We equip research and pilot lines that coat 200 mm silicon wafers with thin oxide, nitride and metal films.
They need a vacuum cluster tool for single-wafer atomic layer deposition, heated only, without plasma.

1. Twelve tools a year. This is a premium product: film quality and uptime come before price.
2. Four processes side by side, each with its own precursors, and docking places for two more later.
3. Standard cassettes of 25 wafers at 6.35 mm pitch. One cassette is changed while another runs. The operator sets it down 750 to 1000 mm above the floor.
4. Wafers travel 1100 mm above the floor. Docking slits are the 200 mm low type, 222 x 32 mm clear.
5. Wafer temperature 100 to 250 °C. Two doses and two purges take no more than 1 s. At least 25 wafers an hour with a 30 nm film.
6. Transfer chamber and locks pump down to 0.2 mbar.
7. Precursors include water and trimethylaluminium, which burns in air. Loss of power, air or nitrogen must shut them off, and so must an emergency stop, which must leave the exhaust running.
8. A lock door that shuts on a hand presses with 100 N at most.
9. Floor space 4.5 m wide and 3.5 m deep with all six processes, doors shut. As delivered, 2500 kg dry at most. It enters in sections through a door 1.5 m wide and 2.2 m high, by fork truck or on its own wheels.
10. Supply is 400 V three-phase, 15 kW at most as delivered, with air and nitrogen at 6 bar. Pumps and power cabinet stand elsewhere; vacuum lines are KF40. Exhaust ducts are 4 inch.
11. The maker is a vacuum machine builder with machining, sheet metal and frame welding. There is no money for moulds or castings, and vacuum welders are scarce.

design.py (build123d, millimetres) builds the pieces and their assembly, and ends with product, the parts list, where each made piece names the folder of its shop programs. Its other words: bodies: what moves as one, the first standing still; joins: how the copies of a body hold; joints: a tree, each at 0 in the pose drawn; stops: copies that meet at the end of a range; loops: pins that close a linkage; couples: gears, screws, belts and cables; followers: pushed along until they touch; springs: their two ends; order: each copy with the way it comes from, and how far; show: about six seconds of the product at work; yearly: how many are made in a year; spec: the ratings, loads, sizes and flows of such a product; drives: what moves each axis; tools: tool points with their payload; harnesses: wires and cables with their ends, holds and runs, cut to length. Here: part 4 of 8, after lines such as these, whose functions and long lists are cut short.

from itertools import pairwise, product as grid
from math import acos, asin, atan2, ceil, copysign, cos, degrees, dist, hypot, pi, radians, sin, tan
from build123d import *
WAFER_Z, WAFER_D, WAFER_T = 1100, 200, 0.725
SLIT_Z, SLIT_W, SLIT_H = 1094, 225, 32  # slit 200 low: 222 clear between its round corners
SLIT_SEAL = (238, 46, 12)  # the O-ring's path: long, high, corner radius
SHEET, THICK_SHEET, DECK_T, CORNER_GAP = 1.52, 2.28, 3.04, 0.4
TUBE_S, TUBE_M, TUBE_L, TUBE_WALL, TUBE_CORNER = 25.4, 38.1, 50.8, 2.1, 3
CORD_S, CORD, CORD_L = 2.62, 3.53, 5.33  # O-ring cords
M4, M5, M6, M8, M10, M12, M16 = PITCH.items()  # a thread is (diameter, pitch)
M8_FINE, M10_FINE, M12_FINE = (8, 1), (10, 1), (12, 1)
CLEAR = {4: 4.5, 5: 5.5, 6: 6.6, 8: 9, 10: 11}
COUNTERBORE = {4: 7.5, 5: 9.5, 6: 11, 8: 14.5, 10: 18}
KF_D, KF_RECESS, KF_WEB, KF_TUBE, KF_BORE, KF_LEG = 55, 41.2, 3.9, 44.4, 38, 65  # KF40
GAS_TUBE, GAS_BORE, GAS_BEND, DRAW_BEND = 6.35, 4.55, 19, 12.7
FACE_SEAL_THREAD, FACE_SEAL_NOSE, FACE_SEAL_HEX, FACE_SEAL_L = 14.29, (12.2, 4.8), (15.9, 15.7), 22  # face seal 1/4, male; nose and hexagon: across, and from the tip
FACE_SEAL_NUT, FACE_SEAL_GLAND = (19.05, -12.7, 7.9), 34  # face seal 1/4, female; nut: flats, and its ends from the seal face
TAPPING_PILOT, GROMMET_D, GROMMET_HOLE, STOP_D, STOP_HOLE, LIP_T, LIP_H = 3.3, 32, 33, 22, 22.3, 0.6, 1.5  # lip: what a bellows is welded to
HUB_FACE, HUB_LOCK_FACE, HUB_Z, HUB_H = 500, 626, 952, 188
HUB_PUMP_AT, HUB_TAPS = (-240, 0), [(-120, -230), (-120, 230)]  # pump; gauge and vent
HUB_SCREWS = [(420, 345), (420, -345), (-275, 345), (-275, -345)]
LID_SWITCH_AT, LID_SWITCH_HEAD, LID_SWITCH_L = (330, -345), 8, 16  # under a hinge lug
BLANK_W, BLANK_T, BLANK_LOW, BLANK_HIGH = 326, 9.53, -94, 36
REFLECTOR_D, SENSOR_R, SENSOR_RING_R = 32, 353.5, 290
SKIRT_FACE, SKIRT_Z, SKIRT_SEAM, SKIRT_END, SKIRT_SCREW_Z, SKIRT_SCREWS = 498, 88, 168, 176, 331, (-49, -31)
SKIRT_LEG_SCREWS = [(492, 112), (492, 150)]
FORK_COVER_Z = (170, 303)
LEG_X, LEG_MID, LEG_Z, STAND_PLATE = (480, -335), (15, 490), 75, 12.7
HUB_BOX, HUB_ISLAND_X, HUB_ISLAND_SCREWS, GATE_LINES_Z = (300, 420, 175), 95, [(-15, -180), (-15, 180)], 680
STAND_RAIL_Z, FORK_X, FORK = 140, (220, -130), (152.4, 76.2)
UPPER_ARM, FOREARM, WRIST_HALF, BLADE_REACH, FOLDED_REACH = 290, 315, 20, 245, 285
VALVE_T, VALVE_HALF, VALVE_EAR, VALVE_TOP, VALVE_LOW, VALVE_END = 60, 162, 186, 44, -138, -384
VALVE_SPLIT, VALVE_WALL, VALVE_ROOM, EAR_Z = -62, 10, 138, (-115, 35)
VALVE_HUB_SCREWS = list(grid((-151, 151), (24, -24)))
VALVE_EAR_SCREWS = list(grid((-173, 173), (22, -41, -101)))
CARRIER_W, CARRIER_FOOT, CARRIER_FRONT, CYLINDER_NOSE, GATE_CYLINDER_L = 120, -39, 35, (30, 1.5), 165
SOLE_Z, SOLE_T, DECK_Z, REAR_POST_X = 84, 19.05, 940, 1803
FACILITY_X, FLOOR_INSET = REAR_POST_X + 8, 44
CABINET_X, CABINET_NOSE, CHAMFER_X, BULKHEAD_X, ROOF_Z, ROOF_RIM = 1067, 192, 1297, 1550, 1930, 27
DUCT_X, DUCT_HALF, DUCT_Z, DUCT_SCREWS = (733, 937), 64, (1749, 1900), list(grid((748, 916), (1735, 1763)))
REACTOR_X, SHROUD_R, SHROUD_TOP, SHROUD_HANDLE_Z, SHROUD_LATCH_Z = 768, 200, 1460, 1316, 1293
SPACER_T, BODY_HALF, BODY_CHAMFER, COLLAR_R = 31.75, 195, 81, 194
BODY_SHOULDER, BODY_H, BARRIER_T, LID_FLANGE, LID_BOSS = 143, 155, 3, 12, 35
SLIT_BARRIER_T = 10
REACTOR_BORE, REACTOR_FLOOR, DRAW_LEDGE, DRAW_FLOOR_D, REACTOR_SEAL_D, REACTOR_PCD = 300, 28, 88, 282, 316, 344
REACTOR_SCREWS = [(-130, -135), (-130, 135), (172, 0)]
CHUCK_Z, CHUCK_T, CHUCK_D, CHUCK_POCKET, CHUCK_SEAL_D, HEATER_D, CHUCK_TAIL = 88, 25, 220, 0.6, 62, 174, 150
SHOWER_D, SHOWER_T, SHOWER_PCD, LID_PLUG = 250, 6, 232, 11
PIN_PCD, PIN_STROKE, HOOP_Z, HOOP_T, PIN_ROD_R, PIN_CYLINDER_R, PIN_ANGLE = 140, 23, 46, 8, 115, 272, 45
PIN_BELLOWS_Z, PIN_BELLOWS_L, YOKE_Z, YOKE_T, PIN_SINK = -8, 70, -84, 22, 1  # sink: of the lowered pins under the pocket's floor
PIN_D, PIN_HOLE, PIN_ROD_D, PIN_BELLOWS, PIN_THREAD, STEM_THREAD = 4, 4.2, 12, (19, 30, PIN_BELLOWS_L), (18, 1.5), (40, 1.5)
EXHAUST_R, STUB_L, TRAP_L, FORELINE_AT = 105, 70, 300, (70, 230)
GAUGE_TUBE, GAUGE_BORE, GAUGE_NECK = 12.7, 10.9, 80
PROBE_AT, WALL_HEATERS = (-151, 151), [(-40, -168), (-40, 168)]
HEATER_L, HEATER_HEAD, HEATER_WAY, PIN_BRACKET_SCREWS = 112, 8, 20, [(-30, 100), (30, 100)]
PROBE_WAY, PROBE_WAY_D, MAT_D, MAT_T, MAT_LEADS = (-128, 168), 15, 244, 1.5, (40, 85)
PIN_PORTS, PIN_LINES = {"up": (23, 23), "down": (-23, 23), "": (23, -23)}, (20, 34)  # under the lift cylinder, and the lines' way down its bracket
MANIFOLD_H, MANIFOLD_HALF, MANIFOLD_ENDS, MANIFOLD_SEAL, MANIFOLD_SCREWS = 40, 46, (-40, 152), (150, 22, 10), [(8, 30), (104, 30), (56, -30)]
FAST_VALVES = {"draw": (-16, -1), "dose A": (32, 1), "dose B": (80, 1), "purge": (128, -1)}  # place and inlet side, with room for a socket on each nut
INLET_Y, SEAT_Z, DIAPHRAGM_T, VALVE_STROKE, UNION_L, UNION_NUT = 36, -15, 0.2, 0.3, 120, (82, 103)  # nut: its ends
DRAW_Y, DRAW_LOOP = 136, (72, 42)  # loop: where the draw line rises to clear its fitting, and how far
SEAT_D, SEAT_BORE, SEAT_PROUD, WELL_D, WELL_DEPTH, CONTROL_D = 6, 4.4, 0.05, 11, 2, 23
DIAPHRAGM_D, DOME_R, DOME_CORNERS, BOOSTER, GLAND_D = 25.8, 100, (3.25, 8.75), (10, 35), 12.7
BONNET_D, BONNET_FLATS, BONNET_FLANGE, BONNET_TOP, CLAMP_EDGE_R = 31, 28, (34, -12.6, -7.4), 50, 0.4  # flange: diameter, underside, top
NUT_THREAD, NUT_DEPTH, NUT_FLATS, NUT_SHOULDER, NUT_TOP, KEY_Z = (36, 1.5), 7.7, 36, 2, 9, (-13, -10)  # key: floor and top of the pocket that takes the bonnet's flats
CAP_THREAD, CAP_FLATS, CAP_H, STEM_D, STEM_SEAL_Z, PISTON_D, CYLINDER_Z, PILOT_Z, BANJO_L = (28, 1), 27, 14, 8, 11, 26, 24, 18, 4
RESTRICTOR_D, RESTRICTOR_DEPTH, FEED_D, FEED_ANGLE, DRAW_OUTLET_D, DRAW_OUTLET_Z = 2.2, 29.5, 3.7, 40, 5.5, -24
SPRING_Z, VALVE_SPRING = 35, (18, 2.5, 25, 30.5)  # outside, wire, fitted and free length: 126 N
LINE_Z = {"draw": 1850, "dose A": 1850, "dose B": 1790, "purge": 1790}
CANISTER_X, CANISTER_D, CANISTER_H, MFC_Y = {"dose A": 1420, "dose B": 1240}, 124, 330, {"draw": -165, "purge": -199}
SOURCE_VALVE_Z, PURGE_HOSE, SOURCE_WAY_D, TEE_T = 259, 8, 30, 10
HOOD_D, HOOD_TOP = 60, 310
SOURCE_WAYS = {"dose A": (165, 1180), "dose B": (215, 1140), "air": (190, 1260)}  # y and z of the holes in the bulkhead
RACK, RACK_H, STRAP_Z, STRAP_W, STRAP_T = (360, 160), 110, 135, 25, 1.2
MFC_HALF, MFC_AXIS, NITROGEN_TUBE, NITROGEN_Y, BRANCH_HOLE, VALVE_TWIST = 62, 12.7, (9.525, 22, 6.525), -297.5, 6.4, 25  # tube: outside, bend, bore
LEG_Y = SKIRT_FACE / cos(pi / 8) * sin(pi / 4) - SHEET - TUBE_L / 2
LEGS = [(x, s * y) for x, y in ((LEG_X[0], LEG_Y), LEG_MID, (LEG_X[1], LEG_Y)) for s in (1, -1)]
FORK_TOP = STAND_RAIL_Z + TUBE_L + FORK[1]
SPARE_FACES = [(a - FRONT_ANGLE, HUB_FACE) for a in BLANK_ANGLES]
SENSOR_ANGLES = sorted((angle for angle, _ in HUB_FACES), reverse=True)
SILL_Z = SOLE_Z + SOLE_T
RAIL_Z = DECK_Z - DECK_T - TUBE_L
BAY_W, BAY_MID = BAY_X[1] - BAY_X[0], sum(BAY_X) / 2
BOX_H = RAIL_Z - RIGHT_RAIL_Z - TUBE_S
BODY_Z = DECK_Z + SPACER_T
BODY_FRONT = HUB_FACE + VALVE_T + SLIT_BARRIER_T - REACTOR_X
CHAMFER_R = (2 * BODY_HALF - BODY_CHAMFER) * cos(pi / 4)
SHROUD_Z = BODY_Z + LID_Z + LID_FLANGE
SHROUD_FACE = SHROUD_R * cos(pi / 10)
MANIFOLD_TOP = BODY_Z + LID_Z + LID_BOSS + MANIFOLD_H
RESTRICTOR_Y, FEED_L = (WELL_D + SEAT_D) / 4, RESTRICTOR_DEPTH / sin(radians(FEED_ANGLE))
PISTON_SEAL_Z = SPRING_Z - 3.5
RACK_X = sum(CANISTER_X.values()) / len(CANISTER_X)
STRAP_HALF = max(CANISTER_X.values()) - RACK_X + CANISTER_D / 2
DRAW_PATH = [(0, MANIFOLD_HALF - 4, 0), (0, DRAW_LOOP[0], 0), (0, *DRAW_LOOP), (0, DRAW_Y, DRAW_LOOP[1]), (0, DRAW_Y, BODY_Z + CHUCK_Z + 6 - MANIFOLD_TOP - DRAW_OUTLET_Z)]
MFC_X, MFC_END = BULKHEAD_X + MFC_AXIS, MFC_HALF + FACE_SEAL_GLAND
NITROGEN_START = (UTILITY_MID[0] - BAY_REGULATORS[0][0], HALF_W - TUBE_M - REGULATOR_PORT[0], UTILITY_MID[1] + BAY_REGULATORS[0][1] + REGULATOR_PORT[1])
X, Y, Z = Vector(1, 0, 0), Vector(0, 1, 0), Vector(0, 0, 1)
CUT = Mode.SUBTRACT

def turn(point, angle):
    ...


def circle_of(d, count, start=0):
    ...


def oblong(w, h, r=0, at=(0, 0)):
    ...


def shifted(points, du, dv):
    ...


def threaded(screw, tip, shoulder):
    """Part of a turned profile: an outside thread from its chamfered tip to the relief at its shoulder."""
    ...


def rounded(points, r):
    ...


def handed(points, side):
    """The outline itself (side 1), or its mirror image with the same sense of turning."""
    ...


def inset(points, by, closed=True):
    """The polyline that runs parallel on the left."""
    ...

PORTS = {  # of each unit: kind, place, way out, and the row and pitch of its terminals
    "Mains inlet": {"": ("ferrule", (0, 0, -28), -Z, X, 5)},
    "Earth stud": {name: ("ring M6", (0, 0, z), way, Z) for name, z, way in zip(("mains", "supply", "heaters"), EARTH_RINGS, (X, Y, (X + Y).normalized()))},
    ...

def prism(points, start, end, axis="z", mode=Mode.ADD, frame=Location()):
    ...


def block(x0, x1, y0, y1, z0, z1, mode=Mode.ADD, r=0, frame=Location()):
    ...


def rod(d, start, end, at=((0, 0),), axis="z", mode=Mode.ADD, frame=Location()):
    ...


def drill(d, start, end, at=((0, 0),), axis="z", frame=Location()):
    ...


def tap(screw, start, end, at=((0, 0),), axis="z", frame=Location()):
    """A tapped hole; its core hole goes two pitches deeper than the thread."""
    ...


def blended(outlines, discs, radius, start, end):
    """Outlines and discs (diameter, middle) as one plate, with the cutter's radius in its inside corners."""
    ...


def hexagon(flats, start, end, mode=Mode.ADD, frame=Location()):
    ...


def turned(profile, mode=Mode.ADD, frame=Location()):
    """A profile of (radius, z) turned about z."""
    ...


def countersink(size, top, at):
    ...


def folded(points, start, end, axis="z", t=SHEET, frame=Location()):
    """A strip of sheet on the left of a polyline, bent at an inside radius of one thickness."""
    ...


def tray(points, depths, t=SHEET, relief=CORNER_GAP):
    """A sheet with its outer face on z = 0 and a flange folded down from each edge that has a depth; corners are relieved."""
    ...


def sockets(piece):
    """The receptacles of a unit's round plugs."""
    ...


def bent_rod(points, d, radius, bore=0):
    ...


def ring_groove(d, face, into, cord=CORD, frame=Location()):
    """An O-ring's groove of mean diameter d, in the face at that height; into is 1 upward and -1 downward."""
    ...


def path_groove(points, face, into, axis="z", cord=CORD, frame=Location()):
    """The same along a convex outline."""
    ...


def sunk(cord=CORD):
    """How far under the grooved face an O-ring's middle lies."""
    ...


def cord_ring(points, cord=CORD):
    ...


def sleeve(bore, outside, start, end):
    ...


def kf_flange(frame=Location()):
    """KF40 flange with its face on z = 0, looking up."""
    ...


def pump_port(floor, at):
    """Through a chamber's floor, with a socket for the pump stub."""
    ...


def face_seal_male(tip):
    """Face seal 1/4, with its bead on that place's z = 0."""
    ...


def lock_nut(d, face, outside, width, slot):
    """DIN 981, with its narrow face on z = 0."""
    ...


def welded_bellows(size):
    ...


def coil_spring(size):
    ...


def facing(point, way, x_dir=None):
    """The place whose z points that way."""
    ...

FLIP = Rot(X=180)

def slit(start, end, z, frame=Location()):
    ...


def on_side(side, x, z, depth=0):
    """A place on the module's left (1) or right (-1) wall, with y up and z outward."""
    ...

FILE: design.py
def shroud_half(side):
    """The top is folded over from one facet, and its seam with the others is welded and dressed."""
    high, relief, corners = SHROUD_TOP - SHROUD_Z, 3 * SHEET, circle_of(2 * SHROUD_R, 10, 18)[:5]
    line, (a, b) = handed([(SHROUD_FACE, 0.5), *corners, (-SHROUD_FACE, 0.5)], side), handed(corners[1:3], side)
    edge = facing(a, Z, Vector(b) - Vector(a))
    folded(line, 0, high - SHEET - CORNER_GAP)
    prism([line[0], *rounded(line[1:-1], 2 * SHEET), line[-1]], high - SHEET, high)
    drill(2 * relief, high - relief, high, (a, b))  # bend reliefs
    block(0, dist(a, b), -1, relief, high - relief, high, CUT, frame=edge)
    folded([(relief, high), (0, high), (0, high - relief)], relief, dist(a, b) - relief, "x", frame=edge)
    block(DUCT_X[0] - 1 - REACTOR_X, DUCT_X[1] + 1 - REACTOR_X, -DUCT_HALF - 1, DUCT_HALF + 1, high - SHEET, high, CUT, r=2)


def make_shroud_left():
    with BuildPart() as part:
        shroud_half(1)
    return part.part


def make_shroud_right():
    with BuildPart() as part:
        shroud_half(-1)
    return part.part


def make_draw_latch_base():
    """About the lever's pin, which lies along y."""
    with BuildPart() as part:
        block(-14, 26, -11, 11, -7, -5.5)
        for side in (1, -1):
            prism(oblong(12, 11, 2, (0, -1.5)), side * 8.1, side * 11, "y")
        rod(3, -9, 9, axis="y")
    return part.part


def make_draw_latch_lever():
    with BuildPart() as part:
        heel = [turn(p, -60) for p in ((-5, -5.5), (0, -5.5))]
        prism([*heel, (3, -3), (5, 1), (76, 1), (76, -4), (79, -4), (79, 3.5, 2), (-5, 3.5)], -8, 8, "y")
        drill(3.1, -8, 8, axis="y")
    return part.part


def make_draw_latch_keeper():
    with BuildPart() as part:
        prism([(58, -7), (84, -7), (84, -5.5), (76, -5.5), (76, 1), (70, 1), (58, -5.5)], -9, 9, "y")
    return part.part


# ======== Reactor ========
def reactor_plan():
    half = [(BODY_HALF, BODY_HALF - BODY_CHAMFER), (BODY_HALF - BODY_CHAMFER, BODY_HALF), (BODY_FRONT, BODY_HALF)]
    return half + handed(half, -1)


def make_reactor_spacer():
    """Keeps the body's heat from the deck; it bears 220 C for good, and the body runs at 180 at most."""
    with BuildPart() as part:
        prism(inset(reactor_plan(), 4), 0, SPACER_T)
        drill(REACTOR_BORE, 0, SPACER_T)
        drill(CLEAR[8], 0, SPACER_T, REACTOR_SCREWS)
        drill(HEATER_WAY, 0, SPACER_T, [*WALL_HEATERS, PROBE_WAY])
    return part.part


def make_reactor_body():
    with BuildPart() as part:
        lift = Rot(Z=PIN_ANGLE)
        prism(reactor_plan(), 0, BODY_SHOULDER)
        blended([oblong(20, 2 * BODY_HALF - 20, at=(BODY_FRONT + 10, 0))], [(2 * COLLAR_R, (0, 0))], 5, BODY_SHOULDER, BODY_H)
        drill(REACTOR_BORE, DRAW_LEDGE, BODY_H)
        drill(REACTOR_BORE - 12, REACTOR_FLOOR, DRAW_LEDGE)
        ring_groove(REACTOR_SEAL_D, BODY_H, -1)
        ring_groove(CHUCK_SEAL_D, REACTOR_FLOOR, -1)
        slit(BODY_FRONT, 0, SLIT_Z - BODY_Z)
        tap(M8, BODY_FRONT, BODY_FRONT + 13, shifted(VALVE_EAR_SCREWS, 0, SLIT_Z - BODY_Z), "x")
        tap(M6, BODY_H, BODY_H - 11.6, circle_of(REACTOR_PCD, 4, 45))
        drill(STEM_THREAD[0] + 0.2, 0, REACTOR_FLOOR)
        pump_port(REACTOR_FLOOR, (EXHAUST_R, 0))
        tap(M12, 0, REACTOR_FLOOR, [(0, -EXHAUST_R)])
        tap(PIN_THREAD, 0, REACTOR_FLOOR, [(PIN_ROD_R, 0)], frame=lift)
        tap(M6, CHAMFER_R, CHAMFER_R - 14, PIN_BRACKET_SCREWS, "x", lift)
        tap(M8, 0, 18, REACTOR_SCREWS)
        tap(M6, BODY_SHOULDER, BODY_SHOULDER - 14, [PROBE_AT])
        drill(10, 0, HEATER_L, WALL_HEATERS)
        drill(PROBE_WAY_D, 0, BODY_SHOULDER, [PROBE_WAY])  # for the probe's lead
        tap(M12_FINE, 0, 14, WALL_HEATERS)
        for side in (1, -1):  # lifting sockets
            tap(M10, side * BODY_HALF, side * (BODY_HALF - 20), [(0, 52)], "y")
    return part.part


def make_wall_heater():
    with BuildPart() as part:
        rod(9.95, 0, HEATER_L - 12)
        rod(M12_FINE[0], HEATER_L - 12, HEATER_L)
        hexagon(14, HEATER_L, HEATER_L + HEATER_HEAD)
    return part.part


def make_wall_probe():
    with BuildPart() as part:
        turned([(0, -12), (3, -12), (3, 0), (8, 0), (8, 10), (3.5, 12), (3.5, 62), (10, 64), (11, 84), (0, 84)])
    return part.part


def make_reactor_gauge():
    """Its thin stand-off tube passes 0.006 W/K, so that the head hangs under the deck at less than 50 C."""
    with BuildPart() as part:
        rod(M12[0], 0, 12)
        hexagon(19, -12, 0)
        sleeve(GAUGE_BORE, GAUGE_TUBE, -12 - GAUGE_NECK, -12)
        rod(44, -100 - GAUGE_NECK, -12 - GAUGE_NECK)
        drill(4, -20 - GAUGE_NECK, 12)
        sockets("Reactor gauge")
    return part.part


def make_reactor_o_ring():
    with BuildPart() as part:
        Torus(REACTOR_SEAL_D / 2, CORD / 2)
    return part.part


def make_thermal_barrier():
    with BuildPart() as part:
        sleeve(REACTOR_BORE, 2 * COLLAR_R, 0, BARRIER_T)
        drill(CLEAR[6], 0, BARRIER_T, circle_of(REACTOR_PCD, 4, 45))
    return part.part


def make_slit_barrier():
    """Between slot valve and hot reactor: a frame round the slit, with a leg under each row of screws. With them it passes 0.9 W/K."""
    with BuildPart() as part:
        half = [(VALVE_HALF, -32, 10), (VALVE_HALF, EAR_Z[0], 6), (VALVE_EAR, EAR_Z[0], 6), (VALVE_EAR, EAR_Z[1], 6)]
        prism(half + [(-y, *rest) for y, *rest in half[::-1]], 0, SLIT_BARRIER_T)
        prism(oblong(SLIT_W, SLIT_H, 8), 0, SLIT_BARRIER_T, mode=CUT)
        path_groove(oblong(*SLIT_SEAL), SLIT_BARRIER_T, -1)
        drill(CLEAR[8], 0, SLIT_BARRIER_T, VALVE_EAR_SCREWS)
    return part.part


def make_reactor_lid():
    """A shallow cone in its underside spreads the gas over the showerhead."""
    with BuildPart() as part:
        plug = REACTOR_BORE / 2 - 0.5
        turned([(2.5, 3 - LID_PLUG), (105, 1 - LID_PLUG), (105, -LID_PLUG), (plug, -LID_PLUG, -1), (plug, 0), (COLLAR_R, 0), (COLLAR_R, LID_FLANGE),
                (184, LID_FLANGE), (184, LID_BOSS), (2.5, LID_BOSS)])
        ring_groove(REACTOR_SEAL_D, 0, 1)
        drill(CLEAR[6], 0, LID_BOSS, circle_of(REACTOR_PCD, 4, 45))
        drill(COUNTERBORE[6], 17, LID_BOSS, circle_of(REACTOR_PCD, 4, 45))
        tap(M4, -LID_PLUG, -2, circle_of(SHOWER_PCD, 3))
        tap(M6, LID_BOSS, LID_BOSS - 15, MANIFOLD_SCREWS)
        drill(6.5, -LID_PLUG, LID_BOSS, [(FAST_VALVES["draw"][0], DRAW_Y)])
        tap(M12_FINE, LID_BOSS, LID_BOSS - 12, [(FAST_VALVES["draw"][0], DRAW_Y)])
    return part.part


def make_lid_heater():
    """A mat round the manifold, which it warms through the lid."""
    with BuildPart() as part:
        rod(MAT_D, 0, MAT_T)
        block(MANIFOLD_ENDS[0] - 4, MAT_D, -MANIFOLD_HALF - 4, MANIFOLD_HALF + 4, 0, MAT_T, CUT, r=8)
        rod(24, 0, 6, [at[:2] for _, at, _ in PORTS["Lid heater"].values()])
    return part.part

def make_showerhead():
    with BuildPart() as part:
        rod(SHOWER_D, 0, SHOWER_T)
        drill(1.5, 0, SHOWER_T, [p for k in range(1, 5) for p in circle_of(48 * k, 6 * k)])
        drill(CLEAR[4], 0, SHOWER_T, circle_of(SHOWER_PCD, 3))
        countersink(4, SHOWER_T, circle_of(SHOWER_PCD, 3))
    return part.part


def make_chuck():
    """With a wafer pocket 200, and a slotted rim that parts the process space from the draw chamber."""
    with BuildPart() as part:
        rod(CHUCK_D, 0, CHUCK_T)
        with BuildSketch(Plane.XY.offset(9)) as rim:
            Circle(REACTOR_BORE / 2 - 1.5)
            with PolarLocations(138, 24):
                SlotOverall(40, 5, mode=CUT)
        extrude(rim.sketch, 6)
        drill(WAFER_D + 1, CHUCK_T - CHUCK_POCKET, CHUCK_T)
        drill(PIN_HOLE, 0, CHUCK_T, circle_of(PIN_PCD, 3))
        drill(9, 0, CHUCK_T, [(FAST_VALVES["draw"][0], DRAW_Y)])
        turned(oblong(8, 8, at=(HEATER_D / 2, 4)), CUT)
        block(-HEATER_D / 2, 8, -4, 4, 0, 8, CUT, r=3.5)
    return part.part


def make_chuck_heater():
    with BuildPart() as part:
        sleeve(HEATER_D - 8, HEATER_D + 8, 0, 8)
        block(-HEATER_D / 2, 4, -4, 4, 0, 8)
        rod(7, -CHUCK_TAIL, 0)
    return part.part


def make_chuck_stem():
    """Its disc closes the heater's groove and is the draw chamber's floor, with the restricted outlet round its rim. The leads run in air down its bore."""
    with BuildPart() as part:
        foot, end, r = REACTOR_FLOOR - CHUCK_Z, -CHUCK_Z - 14, STEM_THREAD[0] / 2
        turned([(15, 0), (DRAW_FLOOR_D / 2, 0), (DRAW_FLOOR_D / 2, -5), (18, -5), (18, foot + 8), (38, foot + 8), (38, foot, -0.5), (r, foot), (r, 5 - CHUCK_Z),
                *threaded(STEM_THREAD, end, 5 - CHUCK_Z)[::-1], (15, end, -0.5)])
        drill(PIN_HOLE, -5, 0, circle_of(PIN_PCD, 3))
    return part.part


def make_chuck_o_ring():
    with BuildPart() as part:
        Torus(CHUCK_SEAL_D / 2, CORD / 2)
    return part.part


def make_stem_nut():
    with BuildPart() as part:
        lock_nut(STEM_THREAD[0], 50, 58, 9, 6)
    return part.part


def make_lift_pin():
    """Guided by the chuck alone; it stands loose on the hoop, so that both grow freely when hot."""
    with BuildPart() as part:
        top = CHUCK_Z + CHUCK_T - CHUCK_POCKET - PIN_SINK - HOOP_Z - HOOP_T
        turned([(0, 0), (PIN_D / 2, 0, -0.3), (PIN_D / 2, top, -0.3), (0, top)])
    return part.part


def make_lift_hoop():
    with BuildPart() as part:
        blended([oblong(64, 24, 8, (PIN_ROD_R - 20, 0))], [(PIN_PCD + 16, (0, 0))], 10, 0, HOOP_T)
        drill(PIN_PCD - 16, 0, HOOP_T)
        drill(CLEAR[4], 0, HOOP_T, [(PIN_ROD_R, 0)])
    return part.part


def make_lift_rod():
    with BuildPart() as part:
        top = HOOP_Z - YOKE_Z
        turned([(0, 0), (15.5, 0, -0.5), (15.5, 6), (PIN_ROD_D / 2, 6, 1), (PIN_ROD_D / 2, top, -0.5), (0, top)])
        tap(M4, top, top - 10)
        tap(M6, 0, 11)
    return part.part


def make_lift_flange():
    with BuildPart() as part:
        hexagon(36, PIN_BELLOWS_Z + LIP_H, 0)
        sleeve(PIN_BELLOWS[1] - 2 * LIP_T, PIN_BELLOWS[1], PIN_BELLOWS_Z, PIN_BELLOWS_Z + LIP_H)
        turned([(0, 12), *threaded(PIN_THREAD, 12, 0), (0, 0)])
        drill(PIN_ROD_D + 1, PIN_BELLOWS_Z, 12)
        ring_groove(24, 0, -1, CORD_S)
    return part.part


def make_small_o_ring():
    with BuildPart() as part:
        Torus(12, CORD_S / 2)
    return part.part


def make_lift_bellows():
    with BuildPart() as part:
        welded_bellows(PIN_BELLOWS)
    return part.part


def make_lift_yoke():
    with BuildPart() as part:
        reach = PIN_CYLINDER_R - PIN_ROD_R
        block(-16, reach + 16, -16, 16, -YOKE_T, 0, r=8)
        drill(CLEAR[6], -YOKE_T, 0, [(0, 0), (reach, 0)])
    return part.part


def make_lift_bracket():
    """About the cylinder's axis on its top; open at the back and below. Of stainless steel, which keeps the reactor's heat from the cylinder."""
    with BuildPart() as part:
        front = CHAMFER_R - PIN_CYLINDER_R
        block(front, 44, -50, 50, -BODY_SHOULDER - SPACER_T + 4, 0)
        prism(oblong(84, 200, 10, (0, -112)), front + 10, 44, "x", CUT)
        drill(CYLINDER_NOSE[0] + 0.2, -12, 0)
        drill(13, -12, 0, PIN_PORTS.values())
        drill(CLEAR[6], front, 0, shifted(PIN_BRACKET_SCREWS, 0, -BODY_SHOULDER), "x")
    return part.part


def make_lift_cylinder_case():
    with BuildPart() as part:
        block(-33, 33, -33, 33, 0, 135, r=6)
        rod(CYLINDER_NOSE[0], -21, 0)
        for angle in range(0, 360, 90):  # switch grooves
            for y in (-11, 11):
                block(29, 34, y - 2.5, y + 2.5, 0, 122, CUT, frame=Rot(Z=angle))
        hexagon(19.05, -21, 100, CUT)
        drill(COUNTERBORE[6], 128, 135, list(grid((-25, 25), (-25, 25))))
        drill(M5[0], 0, 6, [PIN_PORTS["up"], PIN_PORTS["down"]])
        sockets("Lift cylinder case")
    return part.part


def make_lift_cylinder_rod():
    with BuildPart() as part:
        end = YOKE_Z - BODY_SHOULDER
        hexagon(19, end, 100 - PIN_STROKE)
        drill(6, end, end + 12)
    return part.part


def make_foreline_trap():
    with BuildPart() as part:
        turned([(KF_BORE / 2, 20), (KF_TUBE / 2, 20), (KF_TUBE / 2, 50), (60, 60), (60, TRAP_L - 50), (KF_TUBE / 2, TRAP_L - 40), (KF_TUBE / 2, TRAP_L - 20),
                (KF_BORE / 2, TRAP_L - 20)])
        kf_flange(FLIP)
        kf_flange(Pos(0, 0, TRAP_L))
        rod(KF_RECESS, TRAP_L - 3, TRAP_L - 2)  # a screen holds the gauze back
        drill(9, TRAP_L - 3, TRAP_L, circle_of(26, 8))
    return part.part


# ======== Fast valves and gas lines; heights from the manifold's top ========
def valve_place(gas):
    """Its pilot looks away from the gas union, 25 degrees off y; the pilot hose passes beside the union."""
    x, side = FAST_VALVES[gas]
    return Pos(x, 0) * Rot(Z=90 + 90 * side + VALVE_TWIST)


def feed_hole(x, side):
    """Drilled at a slant through the booster volume's mouth, to the foot of the restrictor."""
    run, drop = turn((FEED_L, 0), FEED_ANGLE)
    return facing((x, side * (RESTRICTOR_Y + run), 0), Y * -side * run - Z * drop)


def key_pocket(frame):
    """Its two flats aim the bonnet, and keep it from turning on the foil while the nut is tightened."""
    with BuildSketch(Plane(frame).offset(KEY_Z[0])) as sketch:
        Circle(BONNET_FLANGE[0] / 2 + 0.1)
        Rectangle(NUT_THREAD[0], BONNET_FLATS + 0.2, mode=Mode.INTERSECT)
        fillet(sketch.vertices(), 2.5)
    extrude(sketch.sketch, KEY_Z[1] - KEY_Z[0], mode=CUT)


def make_valve_manifold():
    """Each inlet fills a booster volume, which feeds the narrow well round a seat through a restrictor; the floor beyond it backs the shut diaphragm.
    The dose and purge seats drain into one channel underneath; the draw seat has its own outlet."""
    with BuildPart() as part:
        block(*MANIFOLD_ENDS, -MANIFOLD_HALF, MANIFOLD_HALF, -MANIFOLD_H, 0, r=6)
        for gas, (x, side) in FAST_VALVES.items():
            drill(NUT_THREAD[0], -NUT_DEPTH, 0, [(x, 0)])
            drill(NUT_THREAD[0] - NUT_THREAD[1], KEY_Z[1], 0, [(x, 0)])
            key_pocket(valve_place(gas))
            drill(DIAPHRAGM_D + 0.2, SEAT_Z, 0, [(x, 0)])
            turned(oblong((CONTROL_D - SEAT_D) / 2, SEAT_PROUD, at=((CONTROL_D + SEAT_D) / 4, SEAT_Z - SEAT_PROUD / 2)), CUT, Pos(x, 0))
            turned(oblong((WELL_D - SEAT_D) / 2, WELL_DEPTH, at=((WELL_D + SEAT_D) / 4, SEAT_Z - WELL_DEPTH / 2)), CUT, Pos(x, 0))
            drill(SEAT_BORE, DRAW_OUTLET_Z - 4 if gas == "draw" else -MANIFOLD_H, 0, [(x, 0)])
            drill(BOOSTER[0], -BOOSTER[1], 0, [(x, side * INLET_Y)])
            drill(GLAND_D, -4, 0, [(x, side * INLET_Y)])
            drill(RESTRICTOR_D, -RESTRICTOR_DEPTH - FEED_D, SEAT_Z, [(x, side * RESTRICTOR_Y)])
            turned([(0, 0), (FEED_D / 2, 0), (FEED_D / 2, FEED_L), (0, FEED_L + 0.3 * FEED_D)], CUT, feed_hole(x, side))
        drill(DRAW_OUTLET_D, 0, MANIFOLD_HALF, [(FAST_VALVES["draw"][0], DRAW_OUTLET_Z)], "y")
        drill(GAS_TUBE, MANIFOLD_HALF - 4, MANIFOLD_HALF, [(FAST_VALVES["draw"][0], DRAW_OUTLET_Z)], "y")
        middle = (FAST_VALVES["purge"][0] / 2, 0)
        prism(oblong(2 * middle[0] + 6, 6, 2.9, middle), -MANIFOLD_H, 4 - MANIFOLD_H, mode=CUT)
        path_groove(oblong(*MANIFOLD_SEAL, middle), -MANIFOLD_H, 1, cord=CORD_S)
        drill(CLEAR[6], -MANIFOLD_H, 0, MANIFOLD_SCREWS)
        drill(COUNTERBORE[6], -7, 0, MANIFOLD_SCREWS)
    return part.part


def diaphragm_face(z):
    """From the axis to the rim: the dome, of two like arcs, and the clamped edge."""
    return [(0, z + VALVE_STROKE), (DOME_CORNERS[0], z + VALVE_STROKE, DOME_R), (DOME_CORNERS[1], z, DOME_R), (DIAPHRAGM_D / 2, z)]


def make_manifold_o_ring():
    with BuildPart() as part:
        cord_ring(oblong(*MANIFOLD_SEAL), CORD_S)
    return part.part


def make_diaphragm():
    """In its free form. The dome is too shallow to snap through: 1.8 bar or 44 N on the pad lay it on the seat, where its PTFE coat seals.
    The full 5.1 bar stress it to 550 MPa in tension, of the strip's 1400."""
    with BuildPart() as part:
        turned(diaphragm_face(0) + diaphragm_face(DIAPHRAGM_T)[::-1])  # hard-rolled foil
    return part.part


def make_valve_bonnet():
    """Its nut presses it onto the diaphragm's rim. The control chamber is below, the safety cylinder above."""
    with BuildPart() as part:
        low, guide, flat, r, (flange, under, over) = SEAT_Z + DIAPHRAGM_T, STEM_D / 2, BONNET_FLATS / 2, BONNET_D / 2, BONNET_FLANGE
        cap, core, thread_end = CAP_THREAD[0] / 2, (CAP_THREAD[0] - CAP_THREAD[1]) / 2, BONNET_TOP - 8.5
        turned([(CONTROL_D / 2 - CLAMP_EDGE_R, low, CLAMP_EDGE_R), (DIAPHRAGM_D / 2, low), (DIAPHRAGM_D / 2, under), (flange / 2, under, -0.3), (flange / 2, over), (r, over),
                (r, BONNET_TOP, -0.3), (cap, BONNET_TOP), (cap, thread_end), (core, thread_end), (core, thread_end - 2.5), (PISTON_D / 2, thread_end - 5), (PISTON_D / 2, CYLINDER_Z),
                (guide, CYLINDER_Z, -0.6), (guide, low + 4), (CONTROL_D / 2 - CLAMP_EDGE_R, low + 4)])
        for side in (1, -1):  # the flats key it in the manifold; the pilot is on one, the supply on the other
            block(-r, r, side * flat, side * flange / 2, low, BONNET_TOP - 18, CUT)
            tap(M5, side * flat, side * (flat - BANJO_L - 1.5 * M5[1]), [(0, PILOT_Z)], "y")
        drill(3.5, low, PILOT_Z, [(0, 7)])  # pilot to control chamber
        drill(3.5, PILOT_Z, CYLINDER_Z, [(0, -7)])  # supply to the room under the piston
        drill(2, 12, flat, [(0, PILOT_Z + 8)], "y")  # and on to the pilot
    return part.part


def make_bonnet_nut():
    """Goes down over the bonnet onto its flange, and is tightened with a deep socket. Silver keeps it from galling."""
    with BuildPart() as part:
        hexagon(NUT_FLATS, NUT_SHOULDER, NUT_TOP)
        turned([(0, BONNET_FLANGE[2]), *threaded(NUT_THREAD, BONNET_FLANGE[2], NUT_SHOULDER), (0, NUT_SHOULDER)])
        drill(BONNET_D + 0.2, BONNET_FLANGE[2], NUT_TOP)
        chamfer(part.edges().filter_by(GeomType.CIRCLE).group_by(SortBy.RADIUS)[0], 0.2)
    return part.part


def make_valve_piston():
    """Pad, stem and piston in one; its top meets the cap at full lift."""
    with BuildPart() as part:
        low, stem, r, top = SEAT_Z + DIAPHRAGM_T, STEM_D / 2 - 0.03, PISTON_D / 2 - 0.05, SPRING_Z + VALVE_SPRING[2] - VALVE_STROKE
        stem_groove, groove = ([(rim, z - wide / 2), (root, z - wide / 2), (root, z + wide / 2), (rim, z + wide / 2)]
                               for rim, root, z, wide in ((stem, 2.6, STEM_SEAL_Z, 2.4), (r, 10.9, PISTON_SEAL_Z, 3.4)))
        turned([(0, low), (stem, low, 0.5), *stem_groove, (stem, CYLINDER_Z + 4), (r, CYLINDER_Z + 4, -0.3), *groove,
                (r, SPRING_Z, -0.3), (6, SPRING_Z), (6, top, -1), (0, top)])
    return part.part


def make_stem_o_ring():
    with BuildPart() as part:
        Torus(3.4, 0.9)
    return part.part


def make_valve_spring():
    with BuildPart() as part:
        coil_spring(VALVE_SPRING)
    return part.part


def make_valve_cap():
    with BuildPart() as part:
        seat, r, low, top = SPRING_Z + VALVE_SPRING[2], BONNET_D / 2, BONNET_TOP - 7, BONNET_TOP + CAP_H
        turned([(10, low, -0.5), *threaded(CAP_THREAD, low, BONNET_TOP), (r, BONNET_TOP), (r, top, -0.5), (1, top), (1, seat), (10, seat)])
        for side in (1, -1):
            block(-r, r, side * CAP_FLATS / 2, side * r, top - 10, top, CUT)
    return part.part


def make_pilot_valve():
    """Without current it passes nitrogen to the control chamber, which shuts the diaphragm. Only its banjo bolt turns when it is fitted."""
    with BuildPart() as part:
        block(-8, 8, -8, 12, 0, 36, r=2)
        rod(M5[0], -BANJO_L, 0)
        hexagon(8, 36, 39)
        drill(2, -BANJO_L, 10, [(0, 0), (0, 8)])
    return part.part


def make_gas_union():
    """Its wide gland closes the booster volume; its gasket is the first restrictor."""
    with BuildPart() as part:
        turned([(0, -4), (GLAND_D / 2, -4), (GLAND_D / 2, 6), (GAS_TUBE / 2, 10), (GAS_TUBE / 2, UNION_L), (0, UNION_L)])
        hexagon(15.9, 72, UNION_NUT[0])
        hexagon(FACE_SEAL_NUT[0], *UNION_NUT)
        drill(GAS_BORE, -4, 89.6)
        drill(GAS_BORE, 90.3, UNION_L)
        drill(2, 0, UNION_L)
    return part.part


def make_draw_fitting():
    """Its nut squeezes an O-ring onto the tube."""
    with BuildPart() as part:
        rod(M12_FINE[0], -10, 10)
        hexagon(17, 0, 6)
        hexagon(16, 10, 22)
        drill(GAS_TUBE + 0.05, -10, 22)
    return part.part


def make_draw_line():
    with BuildPart() as part:
        bent_rod(DRAW_PATH, GAS_TUBE, DRAW_BEND, GAS_BORE)
    return part.part


def gas_path(gas):
    """From its union up the duct and back to its canister or flow controller."""
    x, side = FAST_VALVES[gas]
    start = Vector(REACTOR_X + x, side * INLET_Y, MANIFOLD_TOP + UNION_L)
    y, z = start.Y, LINE_Z[gas]
    if gas in CANISTER_X:
        rest = [(CANISTER_X[gas], y, z), (CANISTER_X[gas], y, DECK_Z + CANISTER_H)]
    else:
        rest = [(MFC_X, y, z), (MFC_X, MFC_Y[gas] + MFC_END, z)]
    return [tuple(Vector(p) - start) for p in (start, (start.X, y, z), *rest)]


def make_precursor_line_a():
    with BuildPart() as part:
        bent_rod(gas_path("dose A"), GAS_TUBE, GAS_BEND, GAS_BORE)
    return part.part


def make_precursor_line_b():
    with BuildPart() as part:
        bent_rod(gas_path("dose B"), GAS_TUBE, GAS_BEND, GAS_BORE)
    return part.part


def make_purge_gas_line():
    with BuildPart() as part:
        bent_rod(gas_path("purge"), GAS_TUBE, GAS_BEND, GAS_BORE)
    return part.part


def make_draw_gas_line():
    with BuildPart() as part:
        bent_rod(gas_path("draw"), GAS_TUBE, GAS_BEND, GAS_BORE)
    return part.part


def nitrogen_path():
    """From the regulator up through the deck, past the purge gas's flow controller to the draw gas's."""
    x, y, _ = NITROGEN_START
    cross, top = LINE_Z["purge"] - 90, LINE_Z["draw"]
    points = [NITROGEN_START, (x, y, cross), (x, NITROGEN_Y, cross), (MFC_X, NITROGEN_Y, cross), (MFC_X, NITROGEN_Y, top), (MFC_X, MFC_Y["draw"] - MFC_END, top)]
    return [tuple(Vector(p) - NITROGEN_START) for p in points]


def nitrogen_branch():
    return Vector(MFC_X, NITROGEN_Y, LINE_Z["purge"]) - NITROGEN_START


def make_nitrogen_line():
    with BuildPart() as part:
        bent_rod(nitrogen_path(), *NITROGEN_TUBE)
        x, y, z = nitrogen_branch()
        drill(BRANCH_HOLE, y, y + 10, [(x, z)], "y")
        drill(4, -10, 0, [(0, SOURCE_WAYS[gas][1] - NITROGEN_START[2]) for gas in CANISTER_X], "x")  # under the purge tee
    return part.part


def make_purge_tee():
    """A saddle that is welded all round onto the nitrogen line, with an outlet for each canister's purge hose."""
    with BuildPart() as part:
        block(-TEE_T, 0, -10, 10, -32, 32)
        for _, at, way in PORTS["Purge tee"].values():
            face_seal_male(facing(at, way))
            drill(GAS_BORE, at[0], 0, frame=facing(at, way))
        drill(NITROGEN_TUBE[0], -32, 32)
    return part.part


def make_canister():
    """In its jacket. Over its hand valve stand a spring-shut outlet valve and a purge valve, which sweeps the union and the line before a change.
    The jacket's hood wraps neck, valves and union, and keeps them warmer than the liquid."""
    with BuildPart() as part:
        r = CANISTER_D / 2
        turned([(0, 0), (r, 0), (r, 182, 6), (50, 182), (50, 200, 14), (HOOD_D / 2, 200), (HOOD_D / 2, 276, 4), (17, 276), (17, HOOD_TOP, 4),
                (GAS_TUBE / 2, HOOD_TOP), (GAS_TUBE / 2, CANISTER_H), (0, CANISTER_H)])
        rod(18, -40, -13, [(0, 223)], "y")
        rod(40, -54, -40, [(0, 223)], "y")
        rod(20, -48, 48, [(0, SOURCE_VALVE_Z)], "x")  # the two air actuators
        inlet = facing(*PORTS["Canister"]["purge gas"][1:])
        rod(10, -HOOD_D / 2, -FACE_SEAL_L, frame=inlet)
        face_seal_male(inlet)
        drill(GAS_BORE, -HOOD_D / 2, 0, frame=inlet)
        turned([(0, 4), (47, 4), (47, 196, 12), (GAS_BORE / 2, 196), (GAS_BORE / 2, CANISTER_H), (0, CANISTER_H)], CUT)
    return part.part


def make_canister_rack():
    """A shelf with two cradles that open toward the right gas door, and a back for the strap."""
    with BuildPart() as part:
        back, r = RACK[1] / 2, CANISTER_D / 2 + 0.2
        tray(oblong(*RACK), (0, RACK_H, 0, RACK_H))
        block(-STRAP_HALF - SHEET, STRAP_HALF + SHEET, back - 3 * SHEET, back, -SHEET, 0, CUT)
        folded([(r, -SHEET), (back, -SHEET), (back, STRAP_Z + STRAP_W + 10 - RACK_H)], -STRAP_HALF, STRAP_HALF, "x")
        for x in CANISTER_X.values():
            drill(2 * r, -SHEET, 0, [(x - RACK_X, 0)])
            block(x - RACK_X - r, x - RACK_X + r, -back, 0, -SHEET, 0, CUT)
    return part.part


def make_canister_strap():
    with BuildPart() as part:
        back, r = RACK[1] / 2, CANISTER_D / 2
        for t, mode in ((STRAP_T, Mode.ADD), (0, CUT)):
            half = [(STRAP_HALF + t, -r - t, r + t), (STRAP_HALF + t, back + t, t)]
            prism(half + [(-x, *rest) for x, *rest in half[::-1]], 0, STRAP_W, mode=mode)
        block(-16, 16, -r - 6, -r, -2, STRAP_W + 2, r=2)  # buckle
    return part.part


# ======== Fitting: where each copy goes, what holds it, how it moves, and in which order ========
PLACES, BODIES = {}, {"frame": []}
ORDER, JOINS, JOINTS, STOPS, LOOPS, COUPLES, FOLLOWERS, SPRINGS, HARNESSES, DRIVES, TOOLS, MATES, FLOWS = ([] for _ in range(13))
HERE = Location()
BOX, FACILITY, BULKHEAD = on_side(-1, BAY_MID, RAIL_Z - BOX_H / 2), facing((FACILITY_X, 0, SILL_Z), -X, -Y), facing((BULKHEAD_X, 0, DECK_Z), X, Y)


def join(kind, copy, *others):
    JOINS.extend([copy, other, kind] for other in others)


def latest(piece, before=0):
    """The copy that was fitted last, or so many before it."""
    return f"{piece}-{len(PLACES[piece]) - before}"


def stop(joint, at, *between):
    STOPS.append({"joint": joint, "at": at, "between": between})


def drive(joint, by, rated, peak, speed, **more):
    DRIVES.append({"joint": joint, "by": by, "rated": rated, "peak": peak, "speed": speed, **more})


class Station:
    """A frame of reference in which copies are fitted to one body, step by step."""

    def __init__(self, frame=HERE, steps=ORDER, body="frame"):
        self.frame, self.steps, self.body = frame, steps, body

    def at(self, place):
        return Station(self.frame * place, self.steps, self.body)

    def on(self, body):
        return Station(self.frame, self.steps, body)

    def aside(self):
        """A bench for a group, which bring() then fits."""
        return Station(self.frame, [], self.body)

    def point(self, *p):
        return [round(v, 4) for v in (self.frame * Pos(*p)).position]

    def way(self, v):
        return [round(c, 7) for c in (self.frame * Pos(v)).position - self.frame.position]

    def copy(self, piece, place=HERE):
        PLACES.setdefault(piece, []).append(self.frame * place)
        name = f"{piece}-{len(PLACES[piece])}"
        BODIES.setdefault(self.body, []).append(name)
        return name

    def step(self, names, way=Z, travel=200, path=None, **more):
        """path runs from the place outward, in this station's frame."""
        move = {"path": [*map(self.way, path)]} if path else {"from": self.way(way), "travel": travel}
        first = not any("put" in step for step in self.steps)
        self.steps.append({"put": names, **({} if first or "in_place" in more else move), **more})
        return names

    def put(self, piece, place=HERE, way=Z, travel=200, **more):
        return self.step([self.copy(piece, place)], way, travel, **more)[0]

    def weld(self, piece, place, to, way=Z, travel=200, **more):
        name = self.put(piece, place, way, travel, **more)
        join("weld", name, *to)
        return name

    def unit(self, fixed, moving, body, place=HERE, way=Z, travel=200, offset=HERE, **more):
        """The two parts of a bought unit, the second on another body."""
        return self.step([self.copy(fixed, place), self.on(body).copy(moving, place * offset)], way, travel, **more)

    def screws(self, piece, points, level, way=Z, **more):
        """Screws whose heads look along way, which is an axis, and bear at that level of it."""
        spots = [(level, u, v) if way.X else (u, level, v) if way.Y else (u, v, level) for u, v in points]
        return self.step([self.copy(piece, facing(p, way)) for p in spots], way, float(piece.rpartition("x")[2]) + 8, **more)

    def bring(self, name, bench, way=Z, travel=300, **more):
        self.steps.append({"group": name, "steps": bench.steps})
        self.step(["@" + name], way, travel, **more)

    def joint(self, name, kind, at, axis, span=None, **more):
        """A joint on this station's body; it moves the body of its own name."""
        JOINTS.append({"name": name, "type": kind, "on": self.body, "moves": name, "at": self.point(*at), "axis": self.way(axis),
                       **({"range": span} if span else {}), **more})
        return self.on(name)

    def spring(self, copy, start, body, end):
        SPRINGS.append({"copy": copy, "from": [self.body, self.point(*start)], "to": [body, self.point(*end)]})

    def mate(self, copy, name, at, axis):
        MATES.append([copy, name, self.point(*at), self.way(axis)])


def upright(x, y, z, w):
    """For a box tube that stands on (x, y, z), w wide along y."""
    return Pos(x, y - w / 2, z) * Rot(Y=-90)


def fit_clamp(s, flange, mate):
    """Round two KF40 flanges; the first one's face is this station's z = 0."""
    join("clamp", s.put("Flange clamp", Pos(0, 0, KF_WEB / 2) * Rot(Z=90), in_place="opened"), flange, mate)


def fit_pump_valve(s, stub):
    """Under the pump stub that hangs from this station's origin."""
    face = s.at(Pos(0, 0, -STUB_L) * FLIP)
    face.put("Centring ring", travel=20)
    valve = face.put("Roughing valve", Pos(0, 0, KF_WEB) * FLIP, travel=20)
    fit_clamp(face, stub, valve)
    return valve


def fit_trap(s, valve):
    """It hangs plumb under the valve, whose outlet is this station's z = 0; gives a point in its own outlet."""
    s.put("Centring ring", travel=20)
    trap = s.put("Foreline trap", Pos(0, 0, KF_WEB), path=[Z * 20, Y * -600])
    fit_clamp(s, valve, trap)
    s.mate(trap, "KF40 flange", (0, 0, KF_WEB + TRAP_L), Z)
    return s.point(0, 0, KF_WEB + TRAP_L - 10)


def fit_taps(s, places):
    for piece, at in zip(("Vacuum gauge", "Vent valve"), places):
        s.put(piece, Pos(*at), -Z, 40)


def fit_hub(s):
    top = s.put("Stand top", Pos(0, 0, HUB_Z))
    legs = [s.weld("Hub front leg" if x == LEG_X[0] else "Hub leg", upright(x, y, LEG_Z, TUBE_L), [top], -Z) for x, y in LEGS]
    rails, z = [], STAND_RAIL_Z + TUBE_L / 2
    for k, side in enumerate((1, -1)):
        rails.append(s.weld("Hub rail", Pos(LEG_X[1] + TUBE_L / 2, side * LEG_Y - TUBE_L / 2, z), [legs[k], legs[k + 4]], -Z))
        s.weld("Hub outrigger", Pos(LEG_MID[0] + side * TUBE_L / 2, side * (LEG_Y + TUBE_L / 2), z) * Rot(Z=side * 90), [rails[k], legs[k + 2]], -Z)
    forks = [s.weld("Fork tube", Pos(x + FORK[0] / 2, -LEG_Y - TUBE_L / 2, FORK_TOP - FORK[1] / 2) * Rot(Z=90), rails, Y, 1000) for x in FORK_X]
    for angle, fork, shift in ((67.5, 0, 0), (112.5, 1, 0), (-67.5, 0, -sum(SKIRT_SCREWS))):
        s.weld("Skirt bracket", Rot(Z=angle) * Pos(SKIRT_FACE - SHEET, shift, FORK_TOP), [forks[fork]])
    for leg, (x, y), angle in zip(legs, LEGS, (0, 0, 157.5, -157.5, -157.5, 157.5)):
        s.weld("Foot plate", Pos(x, y, LEG_Z) * Rot(Z=angle), [leg], -Z)
    s.step([s.copy("Levelling foot", Pos(*p)) for p in LEGS], -Z, 100)
    s.put("Hub controller", Pos(sum(FORK_X) / 2, 0, FORK_TOP))
    s.screws("Button screw M5x8", [(x, 0) for x in FORK_X], FORK_TOP + 3)
    island = s.at(Pos(sum(FORK_X) / 2 + HUB_ISLAND_X, 0, FORK_TOP + HUB_BOX[2]))
    island.put("Hub valve island")
    island.screws("Button screw M5x8", HUB_ISLAND_SCREWS, 3)

    bench = s.aside().at(Pos(0, 0, HUB_Z))
    chamber = bench.put("Hub chamber")
    stub = bench.weld("Pump stub", Pos(*HUB_PUMP_AT, -STUB_L) * FLIP, [chamber], -Z)
    fit_taps(bench, HUB_TAPS)
    bench.step([bench.copy("Wafer sensor", Rot(Z=angle) * Pos(SENSOR_R, 0) * Rot(Z=30)) for angle in SENSOR_ANGLES], -Z, 40)
    bench.put("Lid interlock", Pos(*LID_SWITCH_AT, HUB_H - LID_SWITCH_HEAD - 1), Z, 40)
    s.bring("hub chamber", bench)
    s.screws("Cap screw M10x30", HUB_SCREWS, HUB_Z - STAND_PLATE, -Z)
    port = s.at(Pos(*HUB_PUMP_AT, HUB_Z) * Rot(Z=-90))
    port.mate(fit_pump_valve(port, stub), "KF40 flange", (0, 0, -STUB_L - KF_WEB - 2 * KF_LEG), -Z)
    for angle, face in SPARE_FACES:
        spare = s.at(Rot(Z=angle) * facing((face, 0, SLIT_Z), X, Y))
        spare.put("Face O-ring", Pos(0, 0, sunk()))
        spare.put("Face blank")
        spare.screws("Countersunk screw M6x20", VALVE_HUB_SCREWS, BLANK_T)
    spare.mate(chamber, "slit 200 low", (0, 0, 0), Z)


def fit_skirts(s):
    for piece, side in (("Hub skirt right", 1), ("Hub skirt left", -1)):
        s.put(piece, Pos(0, 0, SKIRT_Z), Y * side)
        s.screws("Button screw M5x8", SKIRT_LEG_SCREWS[side < 0:], side * (LEG_Y + TUBE_L / 2 + SHEET), Y * side)
    s.put("Hub skirt side", Pos(0, 0, SKIRT_Z), Y)
    s.put("Fork cover", Pos(0, 0, FORK_COVER_Z[0]), Y)
    for angle, side, face in ((67.5, 1, SKIRT_FACE + SHEET), (112.5, 1, SKIRT_FACE), (-67.5, -1, SKIRT_FACE)):
        s.at(Rot(Z=angle)).screws("Button screw M5x8", [(side * y, SKIRT_SCREW_Z) for y in SKIRT_SCREWS[side < 0:]], face, X)


def arm_angles(reach):
    """Of the left upper arm and forearm to the blade's way, with the wafer's centre at that radius."""
    wrist = reach - BLADE_REACH
    span = hypot(wrist, WRIST_HALF)
    upper = atan2(WRIST_HALF, wrist) + acos((UPPER_ARM**2 + span**2 - FOREARM**2) / (2 * UPPER_ARM * span))
    return degrees(upper), -degrees(asin((UPPER_ARM * sin(upper) - WRIST_HALF) / FOREARM))


def arm_turn(reach):
    """How far each upper arm turns from the folded pose."""
    return arm_angles(FOLDED_REACH)[0] - arm_angles(reach)[0]


def fit_bearing(s, bearing, inner_body, place, seat, way=Z):
    outer, inner = s.unit(f"{bearing} outer", f"{bearing} inner", inner_body, place, way)
    join("press", outer, seat)
    return inner
